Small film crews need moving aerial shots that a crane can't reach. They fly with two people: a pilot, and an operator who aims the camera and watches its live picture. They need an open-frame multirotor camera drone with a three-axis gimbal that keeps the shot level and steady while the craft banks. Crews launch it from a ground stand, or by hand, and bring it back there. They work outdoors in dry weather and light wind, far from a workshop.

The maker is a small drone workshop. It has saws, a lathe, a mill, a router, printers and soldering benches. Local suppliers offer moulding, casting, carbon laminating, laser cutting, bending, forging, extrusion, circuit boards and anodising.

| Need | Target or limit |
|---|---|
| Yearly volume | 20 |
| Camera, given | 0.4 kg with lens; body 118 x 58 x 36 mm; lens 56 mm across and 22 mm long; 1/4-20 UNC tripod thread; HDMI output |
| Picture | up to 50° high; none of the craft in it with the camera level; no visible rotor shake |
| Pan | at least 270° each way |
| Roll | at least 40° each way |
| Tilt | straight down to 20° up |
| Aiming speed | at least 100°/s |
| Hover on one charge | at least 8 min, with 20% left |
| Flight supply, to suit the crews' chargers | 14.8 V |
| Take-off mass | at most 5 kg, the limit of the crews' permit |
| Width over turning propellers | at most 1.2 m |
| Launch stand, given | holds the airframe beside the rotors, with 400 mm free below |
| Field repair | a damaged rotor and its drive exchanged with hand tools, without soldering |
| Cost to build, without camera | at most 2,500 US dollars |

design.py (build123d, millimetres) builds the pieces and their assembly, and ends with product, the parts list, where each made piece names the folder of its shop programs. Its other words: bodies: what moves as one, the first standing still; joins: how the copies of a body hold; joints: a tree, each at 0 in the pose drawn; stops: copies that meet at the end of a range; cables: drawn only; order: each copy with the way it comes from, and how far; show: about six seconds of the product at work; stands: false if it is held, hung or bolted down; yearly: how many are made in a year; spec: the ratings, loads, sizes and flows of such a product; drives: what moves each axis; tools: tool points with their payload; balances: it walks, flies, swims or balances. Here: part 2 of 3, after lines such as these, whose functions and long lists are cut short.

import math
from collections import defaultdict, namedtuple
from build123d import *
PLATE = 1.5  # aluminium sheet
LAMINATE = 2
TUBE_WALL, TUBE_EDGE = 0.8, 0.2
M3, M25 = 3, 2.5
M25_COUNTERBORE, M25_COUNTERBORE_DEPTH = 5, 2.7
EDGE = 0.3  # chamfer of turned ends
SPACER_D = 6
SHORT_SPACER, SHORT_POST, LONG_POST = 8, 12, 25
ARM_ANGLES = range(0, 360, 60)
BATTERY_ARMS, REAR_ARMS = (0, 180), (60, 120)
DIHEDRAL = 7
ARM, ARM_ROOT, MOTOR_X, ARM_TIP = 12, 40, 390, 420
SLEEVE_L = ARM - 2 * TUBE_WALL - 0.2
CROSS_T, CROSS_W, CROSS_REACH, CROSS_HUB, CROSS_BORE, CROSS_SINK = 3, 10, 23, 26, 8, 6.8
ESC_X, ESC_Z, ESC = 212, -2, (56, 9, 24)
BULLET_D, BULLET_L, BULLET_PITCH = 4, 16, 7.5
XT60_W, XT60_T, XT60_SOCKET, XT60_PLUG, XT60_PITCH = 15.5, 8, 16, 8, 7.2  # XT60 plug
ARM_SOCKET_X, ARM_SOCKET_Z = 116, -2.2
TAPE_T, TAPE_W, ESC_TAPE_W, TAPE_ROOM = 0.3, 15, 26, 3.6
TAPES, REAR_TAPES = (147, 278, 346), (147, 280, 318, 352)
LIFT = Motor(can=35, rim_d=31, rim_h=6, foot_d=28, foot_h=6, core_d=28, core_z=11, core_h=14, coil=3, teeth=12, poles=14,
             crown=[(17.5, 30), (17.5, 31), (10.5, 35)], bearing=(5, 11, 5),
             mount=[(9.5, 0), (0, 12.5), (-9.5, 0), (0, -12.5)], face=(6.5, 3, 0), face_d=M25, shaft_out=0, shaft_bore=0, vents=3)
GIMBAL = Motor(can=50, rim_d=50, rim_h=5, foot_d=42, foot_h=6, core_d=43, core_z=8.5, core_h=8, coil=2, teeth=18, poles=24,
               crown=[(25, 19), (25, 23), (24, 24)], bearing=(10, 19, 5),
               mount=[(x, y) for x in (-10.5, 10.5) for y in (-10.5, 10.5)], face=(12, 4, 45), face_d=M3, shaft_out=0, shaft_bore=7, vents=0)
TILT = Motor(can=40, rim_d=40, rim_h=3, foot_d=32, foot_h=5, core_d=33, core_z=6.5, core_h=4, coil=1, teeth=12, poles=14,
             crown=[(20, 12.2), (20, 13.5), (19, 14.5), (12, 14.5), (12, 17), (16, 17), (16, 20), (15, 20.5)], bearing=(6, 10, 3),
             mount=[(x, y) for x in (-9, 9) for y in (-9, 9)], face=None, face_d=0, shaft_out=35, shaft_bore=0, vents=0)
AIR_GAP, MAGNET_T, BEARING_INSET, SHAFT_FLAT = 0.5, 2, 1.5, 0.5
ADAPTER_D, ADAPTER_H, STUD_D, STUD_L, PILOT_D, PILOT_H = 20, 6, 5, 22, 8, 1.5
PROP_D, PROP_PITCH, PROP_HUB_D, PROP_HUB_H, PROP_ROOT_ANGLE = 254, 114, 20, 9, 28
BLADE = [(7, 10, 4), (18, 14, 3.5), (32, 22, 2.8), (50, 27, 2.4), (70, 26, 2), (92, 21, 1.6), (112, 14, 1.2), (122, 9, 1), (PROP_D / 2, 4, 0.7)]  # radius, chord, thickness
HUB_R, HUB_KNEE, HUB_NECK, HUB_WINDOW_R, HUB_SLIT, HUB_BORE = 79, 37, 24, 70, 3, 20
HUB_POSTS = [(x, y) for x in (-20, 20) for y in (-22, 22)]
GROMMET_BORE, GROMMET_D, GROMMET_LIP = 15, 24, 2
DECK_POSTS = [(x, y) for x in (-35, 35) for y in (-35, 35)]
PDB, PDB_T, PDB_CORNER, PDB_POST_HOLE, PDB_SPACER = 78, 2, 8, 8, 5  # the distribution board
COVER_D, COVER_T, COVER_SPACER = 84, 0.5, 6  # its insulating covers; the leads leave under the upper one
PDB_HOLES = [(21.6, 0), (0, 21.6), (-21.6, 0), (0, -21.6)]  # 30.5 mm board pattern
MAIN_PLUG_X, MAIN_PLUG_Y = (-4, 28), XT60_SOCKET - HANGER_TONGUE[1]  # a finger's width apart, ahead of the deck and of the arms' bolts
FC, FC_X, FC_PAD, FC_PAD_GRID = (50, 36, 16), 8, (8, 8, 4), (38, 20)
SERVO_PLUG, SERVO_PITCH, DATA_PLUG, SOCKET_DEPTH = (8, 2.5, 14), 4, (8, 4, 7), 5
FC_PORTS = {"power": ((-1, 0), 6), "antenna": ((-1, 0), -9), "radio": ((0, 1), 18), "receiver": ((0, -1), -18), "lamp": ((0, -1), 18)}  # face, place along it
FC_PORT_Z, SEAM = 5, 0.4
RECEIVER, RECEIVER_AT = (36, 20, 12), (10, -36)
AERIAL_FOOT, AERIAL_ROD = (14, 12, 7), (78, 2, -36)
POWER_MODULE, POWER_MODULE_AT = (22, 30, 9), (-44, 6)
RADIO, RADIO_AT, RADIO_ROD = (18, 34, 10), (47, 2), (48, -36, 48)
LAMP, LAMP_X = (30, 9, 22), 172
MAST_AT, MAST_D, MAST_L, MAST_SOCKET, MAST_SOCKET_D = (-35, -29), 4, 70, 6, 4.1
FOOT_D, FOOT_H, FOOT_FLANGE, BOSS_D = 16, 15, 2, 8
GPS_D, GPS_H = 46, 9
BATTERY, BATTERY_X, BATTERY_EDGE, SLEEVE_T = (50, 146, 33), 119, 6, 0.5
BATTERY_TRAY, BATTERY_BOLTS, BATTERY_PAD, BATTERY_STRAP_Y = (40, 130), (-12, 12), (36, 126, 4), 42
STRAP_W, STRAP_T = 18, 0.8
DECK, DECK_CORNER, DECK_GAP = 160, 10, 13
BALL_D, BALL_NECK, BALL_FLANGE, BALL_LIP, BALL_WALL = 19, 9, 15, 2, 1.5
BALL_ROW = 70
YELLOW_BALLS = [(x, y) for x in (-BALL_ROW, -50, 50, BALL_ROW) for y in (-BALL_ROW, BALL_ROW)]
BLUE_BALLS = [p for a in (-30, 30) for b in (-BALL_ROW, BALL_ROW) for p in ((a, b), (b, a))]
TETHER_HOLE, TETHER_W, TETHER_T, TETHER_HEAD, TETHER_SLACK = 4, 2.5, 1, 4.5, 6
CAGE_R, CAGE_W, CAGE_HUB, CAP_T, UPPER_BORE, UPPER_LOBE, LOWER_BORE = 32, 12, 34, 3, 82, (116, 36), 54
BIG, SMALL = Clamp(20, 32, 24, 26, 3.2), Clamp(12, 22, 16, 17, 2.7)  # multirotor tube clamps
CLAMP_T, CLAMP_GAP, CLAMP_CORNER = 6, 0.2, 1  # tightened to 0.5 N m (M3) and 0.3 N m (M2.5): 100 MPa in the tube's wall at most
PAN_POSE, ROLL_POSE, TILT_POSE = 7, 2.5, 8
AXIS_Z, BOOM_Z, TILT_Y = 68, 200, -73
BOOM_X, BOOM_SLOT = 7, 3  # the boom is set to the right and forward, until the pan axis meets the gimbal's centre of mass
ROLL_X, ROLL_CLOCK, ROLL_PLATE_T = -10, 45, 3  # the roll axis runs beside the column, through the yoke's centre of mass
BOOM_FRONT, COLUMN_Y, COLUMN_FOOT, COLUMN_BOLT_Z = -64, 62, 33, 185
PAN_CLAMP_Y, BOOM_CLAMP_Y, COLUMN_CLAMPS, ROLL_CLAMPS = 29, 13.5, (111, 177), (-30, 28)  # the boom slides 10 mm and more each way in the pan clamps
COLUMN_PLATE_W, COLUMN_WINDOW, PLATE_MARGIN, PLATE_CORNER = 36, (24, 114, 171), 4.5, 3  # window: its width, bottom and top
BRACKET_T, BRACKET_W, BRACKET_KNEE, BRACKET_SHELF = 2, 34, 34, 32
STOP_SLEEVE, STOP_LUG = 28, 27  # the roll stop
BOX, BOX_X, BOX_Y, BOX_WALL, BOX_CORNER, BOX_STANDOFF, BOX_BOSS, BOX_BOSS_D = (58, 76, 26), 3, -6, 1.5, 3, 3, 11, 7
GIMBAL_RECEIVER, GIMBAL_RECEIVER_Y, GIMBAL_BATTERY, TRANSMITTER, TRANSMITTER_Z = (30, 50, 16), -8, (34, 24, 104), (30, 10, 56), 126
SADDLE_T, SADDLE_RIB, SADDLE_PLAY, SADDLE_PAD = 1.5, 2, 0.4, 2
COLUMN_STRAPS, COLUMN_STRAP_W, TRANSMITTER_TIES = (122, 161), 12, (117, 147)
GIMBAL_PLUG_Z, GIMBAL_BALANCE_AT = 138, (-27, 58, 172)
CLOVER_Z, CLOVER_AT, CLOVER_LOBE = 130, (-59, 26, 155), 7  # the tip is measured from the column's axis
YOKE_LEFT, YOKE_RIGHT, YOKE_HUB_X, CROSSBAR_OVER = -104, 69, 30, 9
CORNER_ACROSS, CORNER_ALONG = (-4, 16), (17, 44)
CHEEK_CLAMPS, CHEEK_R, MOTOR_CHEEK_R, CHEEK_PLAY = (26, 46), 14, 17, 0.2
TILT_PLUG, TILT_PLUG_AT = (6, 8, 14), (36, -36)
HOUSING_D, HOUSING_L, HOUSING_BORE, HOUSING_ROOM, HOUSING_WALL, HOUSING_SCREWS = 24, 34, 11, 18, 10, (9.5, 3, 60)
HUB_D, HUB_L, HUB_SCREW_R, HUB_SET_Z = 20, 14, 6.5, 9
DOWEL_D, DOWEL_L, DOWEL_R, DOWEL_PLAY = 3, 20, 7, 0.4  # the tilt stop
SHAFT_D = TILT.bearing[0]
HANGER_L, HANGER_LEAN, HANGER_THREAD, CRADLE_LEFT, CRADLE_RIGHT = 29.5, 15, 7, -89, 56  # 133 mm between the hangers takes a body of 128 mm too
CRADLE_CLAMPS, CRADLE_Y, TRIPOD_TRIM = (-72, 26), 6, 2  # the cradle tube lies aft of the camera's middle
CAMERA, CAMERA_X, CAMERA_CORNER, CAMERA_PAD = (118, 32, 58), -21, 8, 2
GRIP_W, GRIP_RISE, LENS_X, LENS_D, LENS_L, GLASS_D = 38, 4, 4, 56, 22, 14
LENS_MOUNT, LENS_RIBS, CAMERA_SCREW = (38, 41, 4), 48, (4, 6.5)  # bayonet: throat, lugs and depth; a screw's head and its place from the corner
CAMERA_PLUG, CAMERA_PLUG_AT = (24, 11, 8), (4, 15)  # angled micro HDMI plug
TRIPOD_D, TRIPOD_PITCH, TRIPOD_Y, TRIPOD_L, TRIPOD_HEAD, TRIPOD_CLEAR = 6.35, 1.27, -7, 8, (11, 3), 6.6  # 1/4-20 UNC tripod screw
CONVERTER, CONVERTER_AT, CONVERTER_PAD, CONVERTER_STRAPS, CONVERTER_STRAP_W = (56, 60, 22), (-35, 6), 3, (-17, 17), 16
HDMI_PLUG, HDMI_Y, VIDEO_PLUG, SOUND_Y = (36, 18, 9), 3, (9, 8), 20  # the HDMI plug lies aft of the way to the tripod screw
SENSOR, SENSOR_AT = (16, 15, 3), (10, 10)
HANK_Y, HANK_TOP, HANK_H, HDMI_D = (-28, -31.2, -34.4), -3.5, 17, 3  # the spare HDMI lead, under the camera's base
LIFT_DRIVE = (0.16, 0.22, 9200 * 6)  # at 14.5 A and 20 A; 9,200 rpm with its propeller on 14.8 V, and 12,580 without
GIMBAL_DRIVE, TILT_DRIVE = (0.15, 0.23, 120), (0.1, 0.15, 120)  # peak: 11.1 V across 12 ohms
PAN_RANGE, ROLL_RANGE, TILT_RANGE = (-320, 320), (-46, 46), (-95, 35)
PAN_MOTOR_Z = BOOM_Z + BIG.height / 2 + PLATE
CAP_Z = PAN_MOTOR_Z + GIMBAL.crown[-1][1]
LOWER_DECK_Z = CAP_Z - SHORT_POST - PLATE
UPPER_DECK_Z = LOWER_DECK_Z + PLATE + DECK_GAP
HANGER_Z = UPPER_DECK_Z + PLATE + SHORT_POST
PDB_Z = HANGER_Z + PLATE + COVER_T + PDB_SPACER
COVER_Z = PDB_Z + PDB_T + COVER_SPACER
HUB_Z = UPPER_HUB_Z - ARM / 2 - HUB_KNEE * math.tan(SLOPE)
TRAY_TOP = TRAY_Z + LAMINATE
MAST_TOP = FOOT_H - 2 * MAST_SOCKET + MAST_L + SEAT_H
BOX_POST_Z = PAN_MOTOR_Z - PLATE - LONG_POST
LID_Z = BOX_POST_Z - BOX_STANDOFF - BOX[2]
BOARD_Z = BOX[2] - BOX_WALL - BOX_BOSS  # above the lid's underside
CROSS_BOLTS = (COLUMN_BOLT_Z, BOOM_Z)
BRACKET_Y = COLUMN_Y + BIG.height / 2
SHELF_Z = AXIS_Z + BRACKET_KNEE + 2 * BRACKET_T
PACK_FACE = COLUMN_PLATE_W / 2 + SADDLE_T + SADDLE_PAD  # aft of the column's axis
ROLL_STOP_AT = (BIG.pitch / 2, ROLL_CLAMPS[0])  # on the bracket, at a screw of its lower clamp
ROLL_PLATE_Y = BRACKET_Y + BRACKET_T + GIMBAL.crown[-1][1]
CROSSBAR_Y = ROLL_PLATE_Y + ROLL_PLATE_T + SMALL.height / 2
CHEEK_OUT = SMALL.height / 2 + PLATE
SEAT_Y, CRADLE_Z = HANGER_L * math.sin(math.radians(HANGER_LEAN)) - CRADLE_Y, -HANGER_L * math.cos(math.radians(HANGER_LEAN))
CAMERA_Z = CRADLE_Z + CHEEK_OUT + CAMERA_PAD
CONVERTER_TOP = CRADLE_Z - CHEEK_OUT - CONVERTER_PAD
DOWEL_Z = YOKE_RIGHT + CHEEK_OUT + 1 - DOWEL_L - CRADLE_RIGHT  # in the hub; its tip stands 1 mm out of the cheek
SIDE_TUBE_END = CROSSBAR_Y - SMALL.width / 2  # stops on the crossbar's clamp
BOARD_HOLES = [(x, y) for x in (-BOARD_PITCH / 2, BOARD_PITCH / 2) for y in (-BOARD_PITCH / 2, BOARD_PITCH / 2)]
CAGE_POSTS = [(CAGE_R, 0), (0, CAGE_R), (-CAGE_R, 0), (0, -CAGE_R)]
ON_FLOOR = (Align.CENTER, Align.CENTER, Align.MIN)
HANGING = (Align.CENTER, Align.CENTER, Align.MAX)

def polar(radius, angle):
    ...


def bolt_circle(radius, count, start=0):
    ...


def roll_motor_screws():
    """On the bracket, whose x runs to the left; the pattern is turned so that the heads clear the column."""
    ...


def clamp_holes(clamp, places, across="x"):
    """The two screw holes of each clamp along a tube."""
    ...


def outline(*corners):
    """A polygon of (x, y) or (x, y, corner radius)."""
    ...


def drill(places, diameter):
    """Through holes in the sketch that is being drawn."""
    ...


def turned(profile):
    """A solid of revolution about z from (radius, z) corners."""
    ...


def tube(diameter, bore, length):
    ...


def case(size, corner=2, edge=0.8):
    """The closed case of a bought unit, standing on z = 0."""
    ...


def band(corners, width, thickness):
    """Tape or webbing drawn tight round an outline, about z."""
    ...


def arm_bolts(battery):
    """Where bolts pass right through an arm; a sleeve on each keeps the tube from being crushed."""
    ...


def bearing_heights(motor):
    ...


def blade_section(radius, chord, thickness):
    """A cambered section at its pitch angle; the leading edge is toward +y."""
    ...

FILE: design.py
def make_propeller_ccw():
    with BuildPart() as blade:
        loft([blade_section(*station) for station in BLADE])
    with BuildPart() as propeller:
        Cylinder(PROP_HUB_D / 2, PROP_HUB_H, align=ON_FLOOR)
        chamfer(propeller.edges().filter_by(GeomType.CIRCLE), 0.6)
        with PolarLocations(0, 2):
            add(blade.part)
        with Locations((0, 0, PROP_HUB_H)):
            Hole(STUD_D / 2 + 0.05)
    return propeller.part


def make_propeller_cw():
    with BuildPart() as propeller:
        add(make_propeller_ccw())
        mirror(about=Plane.XZ, mode=Mode.REPLACE)
    return propeller.part


# ---------------------------------------------------------------- bought: electrics

def make_speed_controller():
    """In its sleeve; y = 0 lies on the arm."""
    length, thick, high = ESC
    with BuildPart() as esc:
        for x, t, h in ((-length / 2, thick - 1, high - 8), (-length / 2 + 12, thick, high), (length / 2 - 3, thick, high), (length / 2, thick - 2, high - 2)):
            with BuildSketch(Plane.YZ.offset(x)):
                RectangleRounded(t, h, 2, align=(Align.MIN, Align.CENTER))
        loft(ruled=True)
    return esc.part


def make_bullet_plug():
    return turned([(0, 0), (BULLET_D / 2, 0), (BULLET_D / 2, BULLET_L - 3), (BULLET_D / 2 - 0.7, BULLET_L), (0, BULLET_L)])


def xt60_key(inset):
    """The keyed section of an XT60 plug."""
    w, t = XT60_W / 2 - inset, XT60_T / 2 - inset
    return outline((-w, -t), (w - 2, -t), (w, 2 - t), (w, t - 2), (w - 2, t), (-w, t))


def make_power_socket():
    with BuildPart() as socket:
        extrude(xt60_key(0), amount=XT60_SOCKET, dir=(0, 0, 1))
        extrude(Pos(0, 0, XT60_SOCKET) * xt60_key(0.8), amount=XT60_PLUG, dir=(0, 0, -1), mode=Mode.SUBTRACT)
    return socket.part


def make_power_plug():
    with BuildPart() as plug:
        extrude(xt60_key(0), amount=XT60_PLUG, dir=(0, 0, 1))
        extrude(xt60_key(0.8), amount=XT60_PLUG, dir=(0, 0, -1))
        with Locations((0, 0, XT60_PLUG / 2)), GridLocations(0, XT60_T, 1, 2):
            Box(XT60_W / 2, 1.2, XT60_PLUG / 2, mode=Mode.SUBTRACT)
    return plug.part


def make_battery_cells():
    width, length, height = (size - 2 * SLEEVE_T for size in BATTERY)
    with BuildPart() as cells:
        with Locations((0, 0, BATTERY[2] / 2)):
            Box(width, length, height)
        fillet(cells.edges(), BATTERY_EDGE - SLEEVE_T)
    return cells.part


def make_battery_sleeve():
    """Shrink sleeve, open at both ends."""
    width, length, height = BATTERY
    with BuildPart() as sleeve:
        Box(width, length, height, align=ON_FLOOR)
        fillet(sleeve.edges(), BATTERY_EDGE)
        add(make_battery_cells(), mode=Mode.SUBTRACT)
        with BuildSketch(Plane.XZ):
            with Locations((0, height / 2)):
                SlotOverall(width - 2 * BATTERY_EDGE - 1, height - 2 * BATTERY_EDGE - 1)
        extrude(amount=length, both=True, mode=Mode.SUBTRACT)
    return sleeve.part


def keyed_plug(size):
    """A small plug along z, keyed by two chamfers."""
    with BuildPart() as plug:
        Box(*size, align=ON_FLOOR)
        chamfer(plug.edges().filter_by(Axis.Z).group_by(Axis.Y)[-1], 0.8)
    return plug.part


def controller_sockets():
    """The floor of each of the flight controller's sockets, as a plane that looks outward: the six outputs aft, from left to right, and the others by name."""
    outputs = [Plane(origin=((k - 2.5) * SERVO_PITCH, FC[1] / 2 - SOCKET_DEPTH, FC_PORT_Z), x_dir=(0, 0, 1), z_dir=(0, 1, 0)) for k in range(len(ARM_ANGLES))]
    ports = {name: Plane(origin=(x * (FC[0] / 2 - SOCKET_DEPTH) or along, y * (FC[1] / 2 - SOCKET_DEPTH) or along, FC_PORT_Z), x_dir=(-y, x, 0), z_dir=(x, y, 0))
             for name, ((x, y), along) in FC_PORTS.items()}
    return outputs, ports


def seam(plane, size, corner):
    """The groove round a case where its shells meet."""
    with BuildPart(mode=Mode.PRIVATE) as groove:
        with BuildSketch(plane):
            Rectangle(size[0] + 2, size[1] + 2)
            RectangleRounded(size[0] - 2 * SEAM, size[1] - 2 * SEAM, corner - SEAM, mode=Mode.SUBTRACT)
        extrude(amount=SEAM / 2, both=True)
    return groove.part


def make_flight_controller():
    outputs, ports = controller_sockets()
    with BuildPart() as unit:
        add(case(FC))
        add(seam(Plane.XY.offset(2 * FC_PORT_Z + 1), FC, 2), mode=Mode.SUBTRACT)
        for sockets, size in ((outputs, SERVO_PLUG), (ports.values(), DATA_PLUG)):
            plug = keyed_plug(size)
            with Locations(*sockets):
                add(plug, mode=Mode.SUBTRACT)
    return unit.part


def make_satellite_antenna():
    with BuildPart() as puck:
        Cylinder(GPS_D / 2, GPS_H, align=ON_FLOOR)
        chamfer(puck.edges().group_by(Axis.Z)[-1], GPS_H - 4)
        fillet(puck.edges().group_by(Axis.Z)[-1], GPS_H)
        fillet(puck.edges().group_by(Axis.Z)[0], 2)
    return puck.part


def make_telemetry_radio():
    knuckle, rod = Vector(0, -RADIO[1] / 2, RADIO[2] / 2 + 1), Vector(RADIO_ROD)
    with BuildPart() as radio:
        add(case(RADIO))
        with Locations(knuckle):
            Sphere(4)
        with Locations(Plane(origin=knuckle, z_dir=rod).location):
            add(turned([(0, 0), (2, 0), (2, 0.45 * rod.length), (3.5, 0.55 * rod.length), (3, 0.85 * rod.length), (1.8, 0.88 * rod.length), (1.8, rod.length), (0, rod.length)]))
    return radio.part


def make_receiver_aerial():
    rod = Vector(AERIAL_ROD)
    with BuildPart() as aerial:
        add(case(AERIAL_FOOT))
        with Locations(Plane(origin=(2, 0, AERIAL_FOOT[2] - 1.5), z_dir=rod).location):
            add(turned([(0, 0), (1.4, 0), (1.4, 0.55 * rod.length), (2.5, 0.62 * rod.length), (2.2, 0.85 * rod.length), (1.4, 0.88 * rod.length), (1.4, rod.length), (0, rod.length)]))
    return aerial.part


def make_status_lamp():
    with BuildPart() as lamp:
        add(case((LAMP[0], LAMP[2], LAMP[1])))
        with Locations((LAMP[0] / 4, 0, LAMP[1])):
            Box(6, 6, 2, mode=Mode.SUBTRACT)
    return lamp.part


def make_lamp_lens():
    return case((6, 6, 1.5), corner=0.5, edge=0)


def make_gimbal_battery():
    with BuildPart() as pack:
        Box(*GIMBAL_BATTERY, align=ON_FLOOR)
        fillet(pack.edges(), 3)
    return pack.part


def make_cloverleaf():
    """Stalk and three lobes; the origin is the socket on the transmitter's left side."""
    tip = Vector(CLOVER_AT) + Vector(0, COLUMN_Y, 0) - CLOVER_ROOT
    with BuildPart() as antenna:
        with BuildLine():
            stalk = Spline((0, 0, 0), tip, tangents=[(-1, 0, 0), (-0.75, 0.55, 0.35)], tangent_scalars=(0.5, 1))
        with BuildSketch(Plane(origin=(0, 0, 0), z_dir=(-1, 0, 0))):
            Circle(1.2)
        sweep()
        with Locations(Plane(origin=tip, z_dir=stalk % 1).location):
            Cylinder(2.2, 9)
            with PolarLocations(CLOVER_LOBE + 0.6, 3):
                Torus(CLOVER_LOBE, 0.5, rotation=(50, 0, 0))
    return antenna.part


def make_camera_body():
    """Origin in the middle of its base; the lens side is -y."""
    width, depth, height = CAMERA
    with BuildPart() as camera:
        with BuildSketch(Plane.XZ):
            RectangleRounded(width, height, CAMERA_CORNER, align=(Align.CENTER, Align.MIN))
        extrude(amount=depth / 2, both=True)
        fillet(camera.edges().group_by(Axis.Y)[0] + camera.edges().group_by(Axis.Y)[-1], 2.5)
        with BuildPart() as grip:
            with BuildSketch(Plane.XZ):
                with Locations(((GRIP_W - width) / 2 + 0.5, height / 2)):
                    RectangleRounded(GRIP_W, height - 1, CAMERA_CORNER)
            extrude(amount=depth / 2 + GRIP_RISE)
            fillet(grip.edges().group_by(Axis.Y)[0], GRIP_RISE + 2)
        add(seam(Plane(origin=(0, depth / 4, height / 2), x_dir=(1, 0, 0), z_dir=(0, 1, 0)), (width, height), CAMERA_CORNER), mode=Mode.SUBTRACT)
        head, inset = CAMERA_SCREW
        with Locations(Location((width / 2 - inset, -depth / 2, height - inset), (90, 0, 0))):
            Hole(head / 2 + SEAM, 1)
            Cylinder(head / 2, 1, align=HANGING)
            Hole(head / 5, 0.8)
        mount = make_lens_mount()
        with Locations(Location((LENS_X - CAMERA_X, -depth / 2, height / 2), (90, 0, 0))):
            add(mount, mode=Mode.SUBTRACT)
        with Locations((8, depth / 2, height / 2)):  # screen
            Box(76, 1, 44, mode=Mode.SUBTRACT)
        with Locations((-38, 0, height)), GridLocations(11, 0, 3, 1):  # keys
            Cylinder(3, 1.2)
        with Locations((LENS_X - CAMERA_X, TRIPOD_Y, 0)):
            Cylinder(TRIPOD_D / 2, TRIPOD_L - 1, align=ON_FLOOR, mode=Mode.SUBTRACT)
    return camera.part


def make_lens_mount():
    throat, lugs, depth = LENS_MOUNT
    return turned([(0, -depth), (lugs / 2, -depth), (lugs / 2, -depth / 2), (throat / 2, -depth / 2), (throat / 2, 0), (0, 0)])


def make_lens():
    """Mount ring, ribbed focusing ring and stepped front of a pancake lens, along z; a lip keeps the glass in."""
    r, front, glass = LENS_D / 2, LENS_L, GLASS_D / 2
    with BuildPart() as lens:
        add(turned([(0, 0), (r, 0), (r, 5), (r - 1.5, 5), (r - 1.5, 7), (r - 0.5, 7), (r - 0.5, front - 5), (r - 2, front - 4), (r - 2, front), (r - 4.5, front),
                    (r - 4.5, front - 2), (r - 9, front - 2), (r - 10, front - 3.5), (r - 14, front - 3.5), (r - 15, front - 2.5), (r - 17, front - 2.5),
                    (glass - 1, front - 5.5), (glass - 1, front - 6), (glass, front - 6), (glass, front - 7), (0, front - 7)]))
        add(make_lens_mount())
        with Locations((0, 0, 8)), PolarLocations(r - 0.5, LENS_RIBS):
            Box(2 * SEAM, 1.5, front - 14, align=ON_FLOOR, mode=Mode.SUBTRACT)
    return lens.part


def make_lens_glass():
    with BuildPart() as glass:
        with BuildSketch(Plane.XZ):
            with BuildLine():
                Polyline((GLASS_D / 2 - 1, 1), (GLASS_D / 2, 1), (GLASS_D / 2, 0), (0, 0), (0, 3))
                TangentArc((0, 3), (GLASS_D / 2 - 1, 1), tangent=(1, 0))
            make_face()
        revolve(axis=Axis.Z)
    return glass.part


def make_converter():
    """Hangs from z = 0; two switches in its front, and a free sound socket beside the video plug."""
    with BuildPart() as converter:
        Box(*CONVERTER, align=HANGING)
        fillet(converter.edges(), 1.5)
        with Locations((0, -CONVERTER[1] / 2, -CONVERTER[2] / 2 + 2)), GridLocations(10, 0, 2, 1):
            Box(5, 4, 2.5, mode=Mode.SUBTRACT)
        add(seam(Plane.XY.offset(-CONVERTER_PAD), CONVERTER, 1.5), mode=Mode.SUBTRACT)
        with Locations(Location((-CONVERTER[0] / 2, SOUND_Y, -CONVERTER[2] / 2), (0, -90, 0))):
            Hole(VIDEO_PLUG[0] / 2 + 1, 4)
            Cylinder(VIDEO_PLUG[0] / 2 - 0.5, 4, align=HANGING)
            Hole(1.6, 4)
    return converter.part


def hdmi_plug(length, width, thick):
    with BuildPart() as plug:
        add(case((thick, width, length - 7), edge=1.5))
        Cone(thick / 2 - 0.3, thick / 2 - 1.3, length, align=ON_FLOOR)
    return plug.part


def make_video_plug():
    diameter, length = VIDEO_PLUG
    return turned([(0, 0), (diameter / 2, 0), (diameter / 2, length - 3), (diameter / 2 - 1.5, length), (0, length)])


# ---------------------------------------------------------------- bought: clamps, dampers, tape, straps, screws

def clamp_half(clamp):
    """The tube runs along z. Two halves leave a small gap, so their screws squeeze the tube, and meet before they can crush it."""
    half, low, high = clamp.width / 2, CLAMP_GAP / 2, clamp.height / 2
    with BuildPart() as part:
        with BuildSketch():
            add(outline((-half, low), (half, low), (half, high, CLAMP_CORNER), (-half, high, CLAMP_CORNER)))
            drill([(0, 0)], clamp.bore)
        extrude(amount=CLAMP_T / 2, both=True)
        with Locations(*[Location((x, high, 0), (-90, 0, 0)) for x, _ in clamp_holes(clamp, [0])]):
            Hole(clamp.hole / 2)
    return part.part


def make_damper_ball():
    """A hollow silicone ball with a stud at each end; the origin is its middle."""
    r, neck, flange, gap = BALL_D / 2, BALL_NECK / 2, BALL_FLANGE / 2, DECK_GAP / 2
    bore, groove = neck - BALL_WALL, gap + PLATE
    with BuildPart() as ball:
        with BuildSketch(Plane.XZ):
            with BuildLine():
                for s in (-1, 1):
                    Polyline((r - 4, s * gap), (neck, s * gap), (neck, s * groove), (flange, s * groove), (flange, s * (groove + 0.8)),
                             (flange - 2, s * (groove + BALL_LIP)), (bore, s * (groove + BALL_LIP)), (bore, s * (gap - BALL_WALL)), (r - 4.5, s * (gap - BALL_WALL)))
                ThreePointArc((r - 4, -gap), (r, 0), (r - 4, gap))
                ThreePointArc((r - 4.5, BALL_WALL - gap), (r - BALL_WALL, 0), (r - 4.5, gap - BALL_WALL))
            make_face()
        revolve(axis=Axis.Z)
    return ball.part


def make_grommet():
    """Guards the signal leads in the upper hub plate."""
    bore, groove, lip = GROMMET_BORE / 2, HUB_BORE / 2, GROMMET_D / 2
    return turned([(bore, -GROMMET_LIP), (lip - 1, -GROMMET_LIP), (lip, 0), (groove, 0), (groove, PLATE), (lip, PLATE), (lip - 1, PLATE + GROMMET_LIP), (bore, PLATE + GROMMET_LIP)])


def make_tether():
    """A cable tie through both damper plates and round their edge. Its head stands on the lower plate, so its slack lies above the upper one."""
    inner, edge, half = BALL_ROW + TETHER_T / 2, DECK / 2, DECK_GAP / 2 + PLATE
    with BuildPart() as tether:
        add(band([(inner, -half), (edge, -half), (edge + TETHER_SLACK, half + TETHER_SLACK, 3), (inner, half + TETHER_SLACK, 3)], TETHER_W, TETHER_T))
        with Locations((BALL_ROW, -DECK_GAP / 2)):
            Box(TETHER_HEAD, TETHER_HEAD, TETHER_HEAD, align=(Align.CENTER, Align.MIN, Align.CENTER))
    return tether.part


def make_lead_tape():
    """Round an arm and the leads on its side."""
    h = ARM / 2
    return band([(-h, -h), (h, -h), (h + TAPE_ROOM, 2.4 - h), (h + TAPE_ROOM, h - 2.4), (h, h), (-h, h)], TAPE_W, TAPE_T)


def make_controller_tape():
    h, low, high = ARM / 2, ESC_Z - ESC[2] / 2, ESC_Z + ESC[2] / 2
    return band([(-h, -h), (h + 1, low), (h + ESC[1], low, 2), (h + ESC[1], high, 2), (h + 1, high), (-h, h)], ESC_TAPE_W, TAPE_T)


def make_battery_pad():
    """Lies between the pack and the heads of the tray's screws, which dent it."""
    with BuildPart() as pad:
        add(case(BATTERY_PAD, edge=0))
        with Locations(*[(x, 0) for x in BATTERY_BOLTS]):
            Cylinder(SPACER_D / 2, BATTERY_PAD[2] / 2, align=ON_FLOOR, mode=Mode.SUBTRACT)
    return pad.part


def make_battery_strap():
    half, tray, floor = BATTERY[0] / 2, BATTERY_TRAY[0] / 2, LAMINATE + BATTERY_PAD[2]
    top = floor + BATTERY[2]
    return band([(-tray, 0), (tray, 0), (half, floor + 4), (half, top, BATTERY_EDGE), (-half, top, BATTERY_EDGE), (-half, floor + 4)], STRAP_W, STRAP_T)


def make_column_strap():
    """Round the gimbal battery and its saddle, and through the column plates."""
    plate, window, pack, back = BIG.height / 2 + PLATE, COLUMN_WINDOW[0] / 2, GIMBAL_BATTERY[0] / 2, PACK_FACE + GIMBAL_BATTERY[1]
    side = [(plate, window), (pack, COLUMN_PLATE_W / 2), (pack, back, 3)]
    return band(side + [(-x, *rest) for x, *rest in reversed(side)], COLUMN_STRAP_W, STRAP_T)


def make_transmitter_tie():
    """Round the transmitter, and through the column plates."""
    plate, window, unit, back = BIG.height / 2 + PLATE, COLUMN_WINDOW[0] / 2, TRANSMITTER[0] / 2, -COLUMN_PLATE_W / 2
    side = [(unit, back - TRANSMITTER[1], 1), (unit, back), (plate, -window)]
    return band(side + [(-x, *rest) for x, *rest in reversed(side)], TETHER_W, TETHER_T)


def make_hank_strap():
    """A converter strap that also takes in the hank of the HDMI lead."""
    half, top, hank = CONVERTER[1] / 2, CONVERTER_PAD + PLATE, CAMERA_Z + HANK_TOP + HDMI_D / 2 - CONVERTER_TOP
    front, back = HANK_Y[-1] - HDMI_D / 2 - CONVERTER_AT[1], HANK_Y[0] + HDMI_D / 2 - CONVERTER_AT[1]
    return band([(-half, -CONVERTER[2], 1.5), (half, -CONVERTER[2], 1.5), (half, top), (-half, top), (back, hank, 1.5), (front, hank, 1.5), (front, hank - HANK_H - HDMI_D, 1.5)],
                CONVERTER_STRAP_W, STRAP_T)


def make_converter_strap():
    half, top = CONVERTER[1] / 2, CONVERTER_PAD + PLATE
    return band([(-half, -CONVERTER[2], 1.5), (half, -CONVERTER[2], 1.5), (half, top), (-half, top)], CONVERTER_STRAP_W, STRAP_T)


def screw(diameter, length, head, key):
    """The origin is under the head, whose outline is given; the shank points to -z."""
    tip, top = 0.12 * diameter, head[-1][1]
    with BuildPart() as part:
        add(turned([(0, -length), (diameter / 2 - tip, -length), (diameter / 2, tip - length), (diameter / 2, head[0][1]), *head, (0, top)]))
        with BuildSketch(Plane.XY.offset(top)):
            RegularPolygon(key / 2, 6, major_radius=False)
        extrude(amount=-0.4 * diameter, mode=Mode.SUBTRACT)
    return part.part


def make_cap_screw(diameter, length):
    r, key = {M25: (2.25, 2), M3: (2.75, 2.5)}[diameter]
    return screw(diameter, length, [(r, 0), (r, 0.9 * diameter), (r - 0.25, diameter)], key)


def make_button_screw(diameter, length):
    r, high, key = {M25: (2.35, 1.4, 1.5), M3: (2.85, 1.65, 2)}[diameter]
    return screw(diameter, length, [(r, 0), (r, 0.15 * high), (0.9 * r, 0.45 * high), (0.7 * r, 0.8 * high), (0.47 * r, high)], key)


def make_hexagon_bolt(length):
    with BuildPart() as bolt:
        Cylinder(M3 / 2, length, align=HANGING)
        chamfer(bolt.edges().group_by(Axis.Z)[0], EDGE)
        with BuildSketch():
            RegularPolygon(5.5 / 2, 6, major_radius=False)
        extrude(amount=2)
    return bolt.part


def make_dowel():
    with BuildPart() as dowel:
        Cylinder(DOWEL_D / 2, DOWEL_L, align=ON_FLOOR)
        chamfer(dowel.edges().filter_by(GeomType.CIRCLE), EDGE)
    return dowel.part


def make_countersunk_screw(length):
    return screw(M3, length, [(M3 / 2 + 0.01, -1.86), (3.36, 0)], 2)


def make_set_screw(length):
    return screw(M3, length, [(M3 / 2 - 0.01, 0)], 1.5)


def make_tripod_screw():
    return screw(TRIPOD_D, TRIPOD_L, [(TRIPOD_HEAD[0] / 2, 0), (TRIPOD_HEAD[0] / 2, TRIPOD_HEAD[1] - 1), (TRIPOD_HEAD[0] / 2 - 1, TRIPOD_HEAD[1])], 4)


def make_lock_nut(diameter):
    flats, body, high = {M25: (5, 2, 2.75), M3: (5.5, 2.4, 4), STUD_D: (8, 4.7, 6.2)}[diameter]
    with BuildPart() as nut:
        with BuildSketch():
            RegularPolygon(flats / 2, 6, major_radius=False)
        extrude(amount=body)
        with Locations((0, 0, body)):
            Cone(0.47 * flats, 0.4 * flats, high - body, align=ON_FLOOR)
        with Locations((0, 0, high)):
            Hole(diameter / 2)
    return nut.part


def make_washer():
    return tube(10, 5.3, 1)


# ---------------------------------------------------------------- places and order of assembly

X, Y, Z = Vector(1, 0, 0), Vector(0, 1, 0), Vector(0, 0, 1)
WORLD = Location()
PAN = Rot(0, 0, PAN_POSE)
LINK = PAN * Pos(BOOM_X, 0, 0)
ROLL = LINK * Pos(ROLL_X, 0, AXIS_Z) * Rot(0, -ROLL_POSE, 0) * Pos(-ROLL_X, 0, 0)
CRADLE = ROLL * Pos(0, TILT_Y, 0) * Rot(TILT_POSE, 0, 0)
SEAT = CRADLE * Pos(0, SEAT_Y, 0)
CLOVER_ROOT = Vector(-TRANSMITTER[0] / 2, COLUMN_Y - COLUMN_PLATE_W / 2 - TRANSMITTER[1] / 2, CLOVER_Z)

ARM_SOCKET_AT = Vector(ARM_SOCKET_X, (ARM + XT60_T) / 2, ARM_SOCKET_Z)  # the speed controller's half, with its mouth toward the hub
AERIAL_AT = Vector(MAIN_PLUG_X[1], MAIN_PLUG_Y - XT60_SOCKET / 2, HANGER_Z + PLATE + XT60_T)
FC_AT = Vector(FC_X, 0, TRAY_TOP + FC_PAD[2])
GIMBAL_PLUG_AT = Vector(XT60_SOCKET / 2, COLUMN_Y + PACK_FACE + GIMBAL_BATTERY[1] + FC_PAD[2] + XT60_T / 2, GIMBAL_PLUG_Z)
GIMBAL_BALANCE = Vector(GIMBAL_BALANCE_AT) + Y * COLUMN_Y
TILT_PLUG_FOOT = Vector(YOKE_RIGHT + (SMALL.height - TILT_PLUG[0]) / 2, TILT_Y + TILT_PLUG_AT[0], TILT_PLUG_AT[1])
CAMERA_PLUG_ROOT = Vector(CAMERA_X + (CAMERA[0] + CAMERA_PLUG[2]) / 2, CAMERA_PLUG_AT[0], CAMERA_Z + CAMERA_PLUG_AT[1])
CLAMP_SCREWS = {BIG: ("Large", "Button screw M3x6", "Cap screw M3x18"), SMALL: ("Small", "Button screw M2.5x5", "Cap screw M2.5x12")}
FACING_AFT = Plane(origin=(0, 0, 0), x_dir=-X, z_dir=Y).location

places, bodies, joins, drives, joints, stops = defaultdict(list), defaultdict(list, frame=[]), [], [], [], []


def arm_frame(angle):
    return Pos(0, 0, HUB_Z) * Rot(0, 0, angle) * Rot(0, -DIHEDRAL, 0)


def pack_frame(angle):
    return arm_frame(angle) * Pos(BATTERY_X, 0, ARM / 2)


def ahead(angle):
    """The sign of y toward the nose, on a battery arm."""
    return 1 if angle else -1


def point(frame, at):
    return (frame * Pos(Vector(at))).position


def way(frame, direction):
    return point(frame, direction) - frame.position


def listed(vector):
    return [round(v, 4) for v in vector]


class Bench:
    """A sub-assembly: it places copies in one frame, on one body, and records how each goes in."""

    def __init__(self, name, frame=WORLD, body="frame"):
        self.name, self.frame, self.body, self.steps = name, frame, body, []

    def place(self, piece, at, z=Z, x=None, body=None):
        """A copy with its origin at a point, and its z and x axes along the given ways."""
        x = x or (X if abs(z.X) < 0.9 else Y)
        places[piece].append(self.frame * Plane(origin=at, x_dir=x, z_dir=z).location)
        copy = f"{piece}-{len(places[piece])}"
        bodies[body or self.body].append(copy)
        return copy

    def step(self, copies, side=Z, travel=40, path=None):
        """Copies that come in from one side, or along a path given from their place outward."""
        coming = {"path": [listed(way(self.frame, move)) for move in path]} if path else {"from": listed(way(self.frame, side)), "travel": travel}
        self.steps.append({"put": copies, **(coming if self.steps else {})})

    def put(self, piece, at, side=Z, z=Z, x=None, travel=40, join=None):
        copy = self.place(piece, at, z, x)
        self.step([copy], side, travel)
        if join:
            joins.append([copy, *join])
        return copy

    def put_all(self, piece, points, side=Z, z=None, travel=40):
        """Screws, nuts and spacers; their z axis points the way they come from, unless it is given."""
        copies = [self.place(piece, at, z or side) for at in points]
        self.step(copies, side, travel)
        return copies

    def wind(self, piece, at, z, x, round_copies):
        """Tape, a strap or a tether."""
        copy = self.place(piece, at, z, x)
        self.steps.append({"put": [copy], "in_place": "threaded" if piece == "Tether" else "wound"})
        joins.extend([copy, held, "glue" if "tape" in piece else "tie"] for held in round_copies)

    def mount(self, other, side=Z, travel=60, path=None):
        self.steps.append({"group": other.name, "steps": other.steps})
        self.step([f"@{other.name}"], side, travel, path)

    def motor(self, name, motor, at, bell_body, turn=0, clock=0):
        """A bought outrunner along z, with its bell at the angle turn and its base at clock; gives its base and bell."""
        own = [self.place(f"{name} motor {part}", at, x=Vector(*polar(1, clock))) for part in ("base", "core", "winding")]
        bell = self.place(f"{name} motor bell", at, x=Vector(*polar(1, turn)), body=bell_body)
        for height in bearing_heights(motor):
            seat = Vector(at) + Z * height
            own += [self.place(f"{name} bearing outer", seat), self.place(f"{name} bearing inner", seat, body=bell_body)]
        if motor is GIMBAL:
            own.append(self.place(f"{name} motor encoder", at))
        self.step(own + [bell], Z)
        return own[0], bell

    def clamp_halves(self, piece, seats, up, side=None):
        """The half of the clamp that lies toward up, at each seat (tube, middle, way of the tube)."""
        halves = [self.place(piece, at, along, up.cross(along)) for _, at, along in seats]
        self.step(halves, side or up)
        joins.extend([half, seat[0], "clamp"] for half, seat in zip(halves, seats))

    def clamp_fasteners(self, piece, clamp, seats, up, plate=PLATE):
        """Screws or nuts on the side up of the clamps, over a plate."""
        self.put_all(piece, clamp_screws(clamp, seats, up, plate), up)

    def screws_first(self, screw, half, clamp, seats, up):
        """The screws go through the plate, and locate the halves that are slid onto them."""
        self.clamp_fasteners(screw, clamp, seats, up)
        self.clamp_halves(half, seats, up, side=-up)

    def clamp_on(self, unit, clamp, seats, up, plate=PLATE, long=None, taken=()):
        """Tapped halves are screwed to the unit's plate; the unit is laid on the tube, and caps close the clamps from the other side."""
        size, short, cap_screw = CLAMP_SCREWS[clamp]
        unit.frame, unit.body = self.frame, self.body
        unit.clamp_halves(f"{size} tapped clamp", seats, up, side=-up)
        unit.put_all(short, [at for at in clamp_screws(clamp, seats, up, plate) if at not in taken], up)
        self.mount(unit, up)
        self.clamp_halves(f"{size} clamp", seats, -up)
        self.clamp_fasteners(long or cap_screw, clamp, seats, -up, plate=0)


def clamp_screws(clamp, seats, up, plate):
    return [Vector(at) + up.cross(along) * (side * clamp.pitch / 2) + up * (clamp.height / 2 + plate) for _, at, along in seats for side in (-1, 1)]


def at_height(points, z):
    return [(x, y, z) for x, y in points]


def hinge(name, on, moves, frame, at, axis, by, rating, span=(), pose=0, stop=()):
    span, (rated, peak, speed) = [end - pose for end in span], rating
    joints.append({"name": name, "type": "hinge", "on": on, "moves": moves, "at": listed(point(frame, at)), "axis": listed(way(frame, axis)), **({"range": span} if span else {})})
    drives.append({"joint": name, "by": list(by), "rated": rated, "peak": peak, "speed": speed, "brake": False})
    stops.extend({"joint": name, "at": end, "between": list(stop)} for end in span if stop)


def clockwise(angle):
    return angle % 120 == 0


def rotor_frame(angle):
    return arm_frame(angle) * Pos(MOTOR_X, 0, ARM / 2 + CROSS_T)


def build_arm(number, angle):
    """An arm with its sleeves, drive and speed controller. The controller's power and signal leads both end in plugs, so the arm comes off whole."""
    rotor, top, h = f"rotor {number}", LIFT.crown[-1][1], ARM / 2
    drive = Bench(f"drive {number}", rotor_frame(angle))
    by = drive.motor("Lift", LIFT, (0, 0, 0), rotor)
    hinge(rotor, "frame", rotor, drive.frame, (0, 0, 0), -Z if clockwise(angle) else Z, by, LIFT_DRIVE)
    drive.put("Motor cross", (0, 0, -CROSS_T), -Z)
    drive.put_all("Countersunk screw M3x8", at_height(LIFT.mount, -CROSS_T), -Z)
    drive.body = rotor
    drive.put("Propeller adapter", (0, 0, top))
    drive.put_all("Cap screw M2.5x8", at_height(bolt_circle(*LIFT.face), top + ADAPTER_H - M25_COUNTERBORE_DEPTH))

    arm = Bench(f"arm {number}", arm_frame(angle))
    battery, sleeves = angle in BATTERY_ARMS, Bench(f"sleeves {number}", arm.frame)
    bar = arm.put("Battery arm" if battery else "Arm", (0, 0, 0))
    carrier = sleeves.put("Long carrier" if battery else "Short carrier", (0, 0, 0), join=[bar, "glue"])
    joins.extend([sleeve, carrier, "glue"] for sleeve in sleeves.put_all("Arm sleeve", [(x, 0, -SLEEVE_L / 2) for x in arm_bolts(battery)]))
    arm.mount(sleeves, -X, travel=arm_bolts(battery)[-1])
    arm.mount(drive, Z)
    tips = [(MOTOR_X - CROSS_REACH, 0), (MOTOR_X + CROSS_REACH, 0)]
    arm.put_all("Cap screw M3x10", at_height(tips, h - TUBE_WALL), -Z)
    arm.put_all("Lock nut M3", at_height(tips, h + CROSS_T))
    esc = arm.place("Speed controller", (ESC_X, h, ESC_Z))
    arm.step([esc] + [arm.place("Bullet plug", (ESC_X + ESC[0] / 2, h + 3.5, ESC_Z + k * BULLET_PITCH), X) for k in (-1, 0, 1)], Y)
    arm.put("Power socket", ARM_SOCKET_AT, Y, -X, -Z, join=[bar, "glue"])
    colour = "Red" if angle in REAR_ARMS else "Black"
    arm.wind(f"{colour} controller tape", (ESC_X, 0, 0), X, Y, [bar, esc])
    for x in REAR_TAPES if angle in REAR_ARMS else TAPES:
        arm.wind(f"{colour} lead tape", (x, 0, 0), X, Y, [bar])
    if angle == 0:
        lamp = arm.place("Status lamp", (LAMP_X, -h, ESC_Z), -Y)
        arm.step([lamp, arm.place("Lamp lens", (LAMP_X + LAMP[0] / 4, 1 - h - LAMP[1], ESC_Z), -Y)], -Y)
        joins.append([lamp, bar, "glue"])
    return arm


def build_hanger():
    """Hanger plate, its posts and the distribution board, whose battery sockets and six loose pigtails are soldered on the bench beforehand."""
    hanger, top = Bench("hanger"), HANGER_Z + PLATE
    plate = hanger.put("Hanger plate", (0, 0, HANGER_Z))
    hanger.put_all("Short post", at_height(DECK_POSTS, HANGER_Z - SHORT_POST), -Z, Z)
    hanger.put_all("Cap screw M3x6", at_height(DECK_POSTS, top))
    hanger.put_all("Long post", at_height(HUB_POSTS, top))
    hanger.put_all("Cap screw M3x8", at_height(HUB_POSTS, HANGER_Z), -Z)
    hanger.put("Board cover", (0, 0, top))
    hanger.put_all("Board spacer", at_height(PDB_HOLES, top + COVER_T))
    hanger.put("Distribution board", (0, 0, PDB_Z))
    hanger.put_all("Cover spacer", at_height(PDB_HOLES, PDB_Z + PDB_T))
    hanger.put("Board cover", (0, 0, COVER_Z))
    hanger.put_all("Cap screw M3x20", at_height(PDB_HOLES, COVER_Z + COVER_T))
    hanger.put_all("Lock nut M3", at_height(PDB_HOLES, HANGER_Z), -Z)
    for x in MAIN_PLUG_X:
        socket = hanger.put("Power socket", (x, MAIN_PLUG_Y, top + XT60_T / 2), z=-Y, join=[plate, "glue"])
    hanger.put("Receiver aerial", AERIAL_AT, join=[socket, "glue"])
    return hanger

def build_tray():
    tray = Bench("tray", Pos(0, 0, TRAY_TOP))
    plate = tray.put("Controller tray", (0, 0, -LAMINATE))
    foot = tray.put("Mast foot", (*MAST_AT, 0))
    tray.put_all("Cap screw M3x8", [(*MAST_AT, -LAMINATE)], -Z)
    mast = tray.put("Mast", (*MAST_AT, FOOT_H - MAST_SOCKET), join=[foot, "glue"])
    seat = tray.put("Antenna seat", (*MAST_AT, MAST_TOP), z=-Z, join=[mast, "glue"])
    tray.put("Satellite antenna", (*MAST_AT, MAST_TOP), join=[seat, "glue"])
    for piece, at in (("Receiver", RECEIVER_AT), ("Power module", POWER_MODULE_AT), ("Telemetry radio", RADIO_AT)):
        tray.put(piece, at, join=[plate, "glue"])
    return tray


def build_column():
    """The pan link: boom, column, both large motors, the controller and the gimbal's own supply."""
    link, grip = Bench("column", LINK, "pan"), BIG.height / 2 + PLATE
    column, boom = link.place("Column", (0, COLUMN_Y, COLUMN_FOOT)), link.place("Boom", (0, BOOM_FRONT, BOOM_Z), Y)
    seats = [(column, (0, COLUMN_Y, z), Z) for z in COLUMN_CLAMPS] + [(boom, (0, COLUMN_Y + side * BOOM_CLAMP_Y, BOOM_Z), Y) for side in (-1, 1)]
    plates = [link.put("Column plate", (-grip, COLUMN_Y, BOOM_Z), -X, X, Y)]
    link.put_all("Button screw M3x35", [(-grip, COLUMN_Y, z) for z in CROSS_BOLTS], -X)
    link.screws_first("Button screw M3x35", "Large clamp", BIG, seats, -X)
    link.step([column, boom], X)
    link.clamp_halves("Large clamp", seats, X)
    plates.append(link.put("Column plate", (grip - PLATE, COLUMN_Y, BOOM_Z), X, X, Y))
    link.put_all("Lock nut M3", clamp_screws(BIG, seats, X, PLATE) + [(grip, COLUMN_Y, z) for z in CROSS_BOLTS], X)

    roll = Bench("roll drive", LINK * Pos(0, BRACKET_Y, AXIS_Z) * FACING_AFT, "pan")
    roll_motor = roll.motor("Gimbal", GIMBAL, (-ROLL_X, 0, BRACKET_T), "roll", -ROLL_POSE, ROLL_CLOCK)
    roll.put("Roll bracket", (0, 0, 0), -Z)
    roll.put_all("Button screw M3x6", at_height(roll_motor_screws(), 0), -Z)
    roll.frame, roll.body = ROLL * Pos(ROLL_X, ROLL_PLATE_Y, 0) * FACING_AFT, "roll"
    roll_plate = roll.put("Roll plate", (0, 0, 0))
    roll.put_all("Cap screw M3x6", at_height(bolt_circle(*GIMBAL.face), ROLL_PLATE_T))
    stop_at = Vector(-ROLL_STOP_AT[0], BRACKET_Y + BRACKET_T, AXIS_Z + ROLL_STOP_AT[1])
    link.clamp_on(roll, BIG, [(column, (0, COLUMN_Y, AXIS_Z + z), Z) for z in ROLL_CLAMPS], Y, BRACKET_T, taken=[stop_at])
    stop = link.put("Stop sleeve", stop_at, Y, Y)
    link.put_all("Button screw M3x35", [stop_at + Y * STOP_SLEEVE], Y)
    hinge("roll", "pan", "roll", ROLL, (ROLL_X, ROLL_PLATE_Y, 0), -Y, roll_motor, GIMBAL_DRIVE, ROLL_RANGE, ROLL_POSE, (roll_plate, stop))

    pan = Bench("pan drive", PAN, "pan")
    base, bell = pan.motor("Gimbal", GIMBAL, (0, 0, PAN_MOTOR_Z), "frame", -PAN_POSE)
    pan.put("Pan plate", (0, 0, PAN_MOTOR_Z - PLATE), -Z)
    pan.put_all("Button screw M3x6", at_height(GIMBAL.mount, PAN_MOTOR_Z - PLATE), -Z)
    hinge("pan", "frame", "pan", PAN, (0, 0, PAN_MOTOR_Z), Z, (bell, base), GIMBAL_DRIVE, PAN_RANGE, PAN_POSE)
    # A spanner reaches these bolts from the side, over the box, to slide the boom for balance
    link.clamp_on(pan, BIG, [(boom, (0, side * PAN_CLAMP_Y, BOOM_Z), Y) for side in (-1, 1)], Z, long="Hexagon bolt M3x18")

    link.frame = PAN * Pos(BOX_X, 0, 0)
    link.put_all("Long post", at_height(BOARD_HOLES, BOX_POST_Z), -Z, Z)
    link.put_all("Button screw M3x8", at_height(BOARD_HOLES, PAN_MOTOR_Z))
    link.put("Controller box", (0, BOX_Y, LID_Z), -Z)
    link.put("Gimbal board", (0, 0, LID_Z + BOARD_Z), -Z, -Z, -X)
    lid = link.put("Controller lid", (0, BOX_Y, LID_Z), -Z)
    link.put_all("Cap screw M3x35", at_height(BOARD_HOLES, LID_Z), -Z)
    link.put("Gimbal receiver", (0, GIMBAL_RECEIVER_Y, LID_Z), -Z, -Z, join=[lid, "glue"])

    link.frame = LINK
    transmitter = link.place("Video transmitter", (0, CLOVER_ROOT.Y, TRANSMITTER_Z - TRANSMITTER[2] / 2))
    link.step([transmitter, link.place("Cloverleaf", CLOVER_ROOT)], -X)
    for z in TRANSMITTER_TIES:
        link.wind("Transmitter tie", (0, COLUMN_Y, z), Z, X, [transmitter, *plates])
    saddle = link.put("Pack saddle", (0, COLUMN_Y + COLUMN_PLATE_W / 2, SHELF_Z), Y)
    joins.extend([saddle, plate, "glue"] for plate in plates)
    link.put("Saddle pad", (0, COLUMN_Y + PACK_FACE - SADDLE_PAD, SHELF_Z + GIMBAL_BATTERY[2] / 2), Y, Y, join=[saddle, "glue"])
    battery = link.place("Gimbal battery", (0, COLUMN_Y + PACK_FACE + GIMBAL_BATTERY[1] / 2, SHELF_Z))
    link.step([battery, link.place("Gimbal balance plug", GIMBAL_BALANCE, -Z)], Y)
    for z in COLUMN_STRAPS:
        link.wind("Column strap", (0, COLUMN_Y, z), Z, X, [battery, *plates])
    pad = link.put("Foam pad", GIMBAL_PLUG_AT - Vector(XT60_SOCKET + XT60_PLUG / 2, XT60_T / 2, 0), Y, -Y, join=[battery, "glue"])
    plug = link.place("Power plug", GIMBAL_PLUG_AT - X * XT60_SOCKET, -X, Z)  # the pack's own half, which leaves with it
    link.step([link.place("Power socket", GIMBAL_PLUG_AT, -X, Z), plug], Y)
    joins.append([plug, pad, "glue"])
    return link


def build_yoke():
    """The roll link: crossbar, side tubes, pivot and tilt drive, with the cradle between them."""
    yoke = Bench("yoke", ROLL, "roll")
    crossbar = yoke.put("Crossbar", (YOKE_LEFT - CROSSBAR_OVER, CROSSBAR_Y, 0), z=X)
    sides = {}
    for x, inward in ((YOKE_LEFT, 1), (YOKE_RIGHT, -1)):
        corner, sides[x] = Bench(f"corner {len(sides) + 1}", ROLL, "roll"), yoke.place("Side tube", (x, SIDE_TUBE_END, 0), -Y)
        seats = [(crossbar, (x + inward * d, CROSSBAR_Y, 0), X) for d in CORNER_ACROSS] + [(sides[x], (x, CROSSBAR_Y - d, 0), Y) for d in CORNER_ALONG]
        top, bottom = ((x, CROSSBAR_Y, up * (CHEEK_OUT - PLATE / 2) + inward * PLATE / 2) for up in (1, -1))
        corner.put("Corner plate", top, Z, Z * -inward, X * inward)
        corner.screws_first("Button screw M2.5x25", "Corner clamp", SMALL, seats, Z)
        yoke.mount(corner, Z)
        yoke.step([sides[x]], -Z)
        yoke.clamp_halves("Corner clamp", seats, -Z)
        yoke.put("Corner plate", bottom, -Z, Z * -inward, X * inward)
        yoke.clamp_fasteners("Lock nut M2.5", SMALL, seats, -Z)

    facing_right = Plane(origin=(CHEEK_OUT, TILT_Y, 0), x_dir=Y, z_dir=X).location
    pivot = Bench("pivot", ROLL * Pos(YOKE_LEFT, 0, 0) * facing_right, "roll")
    housing = pivot.put("Pivot housing", (0, 0, -PLATE), z=-Z)
    outer, inner = pivot.place("Pivot bearing outer", (0, 0, 0), -Z), pivot.place("Pivot bearing inner", (0, 0, 0), -Z, body="tilt")
    pivot.step([outer, inner], Z)
    joins.append([outer, housing, "glue"])
    pivot.put("Pivot cheek", (0, 0, -PLATE))
    pivot.put_all("Button screw M2.5x6", at_height(bolt_circle(*HOUSING_SCREWS), 0))
    drive = Bench("tilt drive", ROLL * Pos(YOKE_RIGHT, 0, 0) * facing_right, "roll")
    tilt_motor = drive.motor("Tilt", TILT, (0, 0, SHORT_SPACER), "tilt", TILT_POSE + HANGER_LEAN)
    drive.put_all("Short spacer", at_height(TILT.mount, 0), -Z, Z)
    cheek = drive.put("Motor cheek", (0, 0, -PLATE), -Z, travel=60)
    drive.put_all("Cap screw M3x14", at_height(TILT.mount, -PLATE), -Z)
    hinge("tilt", "roll", "tilt", CRADLE, (YOKE_RIGHT + CHEEK_OUT + SHORT_SPACER, 0, 0), -X, tilt_motor, TILT_DRIVE, TILT_RANGE, -TILT_POSE, ("Dowel 3x20-1", cheek))
    # The cheeks' clamps are tightened last, with the cradle in place, which lines the pivot up with the motor
    for x, end in ((YOKE_LEFT, pivot), (YOKE_RIGHT, drive)):
        yoke.clamp_on(end, SMALL, [(sides[x], (x, TILT_Y + d, 0), Y) for d in CHEEK_CLAMPS], X)
    yoke.put("Tilt motor plug", TILT_PLUG_FOOT, -X, join=[cheek, "glue"])

    leaning, hangers = CRADLE * Rot(HANGER_LEAN, 0, 0), []
    for name, x, inward in (("left hanger", CRADLE_LEFT, X), ("right hanger", CRADLE_RIGHT, -X)):
        side = Bench(name, leaning * Plane(origin=(x, 0, 0), x_dir=Z.cross(inward), z_dir=inward).location, "tilt")
        hangers.append(side.put("Cradle hanger", (0, 0, 0)))
        end = side.put("Pivot stub" if inward is X else "Tilt hub", (0, 0, 0), -Z, -Z, -X)
        if inward is X:
            joins.append([inner, end, "glue"])
        else:
            side.put("Dowel 3x20", (0, -DOWEL_R, -DOWEL_Z), -Z, -Z, join=[end, "press"])
        side.put_all("Cap screw M2.5x6" if inward is X else "Cap screw M2.5x8", at_height(bolt_circle(HUB_SCREW_R, 2), CLAMP_T - M25_COUNTERBORE_DEPTH))
        yoke.mount(side, inward, 30)
    yoke.frame, yoke.body = leaning, "tilt"
    yoke.put_all("Set screw M3x6", [(CRADLE_RIGHT + HUB_SET_Z, 0, SHAFT_D / 2 - SHAFT_FLAT + 6)])
    bar = yoke.put("Cradle tube", (CRADLE_LEFT, 0, -HANGER_L), -Z, X)
    joins.extend([hanger, bar, "clamp"] for hanger in hangers)
    ends = (CRADLE_LEFT + CLAMP_T / 2, CRADLE_RIGHT - CLAMP_T / 2)
    yoke.clamp_halves("Small clamp", [(bar, (x, 0, -HANGER_L), X) for x in ends], -Z)
    yoke.put_all("Cap screw M2.5x12", at_height(clamp_holes(SMALL, ends, "y"), -HANGER_L - SMALL.height / 2), -Z)

    yoke.frame, seat = SEAT, Bench("camera seat", SEAT, "tilt")
    seats = [(bar, (x, CRADLE_Y, CRADLE_Z), X) for x in CRADLE_CLAMPS]
    plate = seat.put("Camera plate", (0, 0, CRADLE_Z + SMALL.height / 2))
    seat.screws_first("Button screw M2.5x25", "Small clamp", SMALL, seats, Z)
    yoke.mount(seat, Z)
    yoke.clamp_halves("Small clamp", seats, -Z)
    shelf = yoke.put("Converter shelf", (0, 0, CRADLE_Z - CHEEK_OUT), -Z)
    yoke.clamp_fasteners("Lock nut M2.5", SMALL, seats, -Z)
    yoke.put("Camera pad", (0, 0, CAMERA_Z - CAMERA_PAD), join=[plate, "glue"])
    mount = Vector(LENS_X, -CAMERA[1] / 2, CAMERA_Z + CAMERA[2] / 2)
    yoke.step([yoke.place("Camera", (CAMERA_X, 0, CAMERA_Z)), yoke.place("Lens", mount, -Y), yoke.place("Lens glass", mount - Y * (LENS_L - 7), -Y),
               yoke.place("Camera plug", CAMERA_PLUG_ROOT, -Y)], Z, 70)
    yoke.put_all("Tripod screw", [(LENS_X, TRIPOD_Y, CRADLE_Z + SMALL.height / 2)], -Z)
    yoke.put("Inertial sensor", (*SENSOR_AT, CRADLE_Z - CHEEK_OUT), -Z, -Z, join=[shelf, "glue"])
    yoke.put("Converter pad", (*CONVERTER_AT, CONVERTER_TOP), -Z, join=[shelf, "glue"])
    middle, end = Vector(*CONVERTER_AT, CONVERTER_TOP - CONVERTER[2] / 2), X * (CONVERTER[0] / 2)
    converter = yoke.place("Converter", (*CONVERTER_AT, CONVERTER_TOP))
    yoke.step([converter, yoke.place("HDMI plug", middle + end + Y * HDMI_Y, X, Z), yoke.place("Video plug", middle - end, -X)], -Z)
    for strap, x in zip(("Converter strap", "Hank strap"), CONVERTER_STRAPS):
        yoke.wind(strap, (CONVERTER_AT[0] + x, CONVERTER_AT[1], CONVERTER_TOP), X, Y, [converter, shelf])
    return yoke, crossbar


def build_deck():
    """Both damper plates, joined on the bench: each ball is worked into its holes by hand, and the tethers are tied."""
    deck, middle = Bench("deck"), UPPER_DECK_Z - DECK_GAP / 2
    lower = deck.put("Lower damper plate", (0, 0, LOWER_DECK_Z))
    deck.put_all("Short post", at_height(CAGE_POSTS, CAP_Z - SHORT_POST))
    deck.put_all("Button screw M3x8", at_height(CAGE_POSTS, LOWER_DECK_Z), -Z)
    deck.put("Pan cap", (0, 0, CAP_Z))
    deck.put_all("Cap screw M3x8", at_height(CAGE_POSTS, CAP_Z + CAP_T))
    balls = deck.put_all("Yellow damper", at_height(YELLOW_BALLS, middle)) + deck.put_all("Blue damper", at_height(BLUE_BALLS, middle))
    upper = deck.put("Upper damper plate", (0, 0, UPPER_DECK_Z))
    joins.extend([ball, plate, "snap"] for ball in balls for plate in (lower, upper))
    for x, y in bolt_circle(1, 4):
        deck.wind("Tether", (0, 0, middle), Vector(y, -x, 0), Vector(x, y, 0), [lower])
    return deck


def build_gimbal():
    """Column and yoke, hung in the damper deck."""
    gimbal = build_column()
    yoke, crossbar = build_yoke()
    gimbal.frame, gimbal.body = ROLL, "roll"
    seats = [(crossbar, (ROLL_X + side * YOKE_HUB_X, CROSSBAR_Y, 0), X) for side in (-1, 1)]
    gimbal.clamp_halves("Small tapped clamp", seats, -Y, side=Y)
    gimbal.clamp_fasteners("Button screw M2.5x6", SMALL, seats, -Y, ROLL_PLATE_T)
    gimbal.mount(yoke, path=[Y * 8, Z * -120])
    gimbal.clamp_halves("Small clamp", seats, Y)
    gimbal.clamp_fasteners("Cap screw M2.5x12", SMALL, seats, Y, plate=0)
    gimbal.frame, gimbal.body = WORLD, "frame"
    gimbal.mount(build_deck(), Z)
    gimbal.put_all("Cap screw M3x8", at_height(bolt_circle(*GIMBAL.face), CAP_Z + CAP_T))
    return gimbal
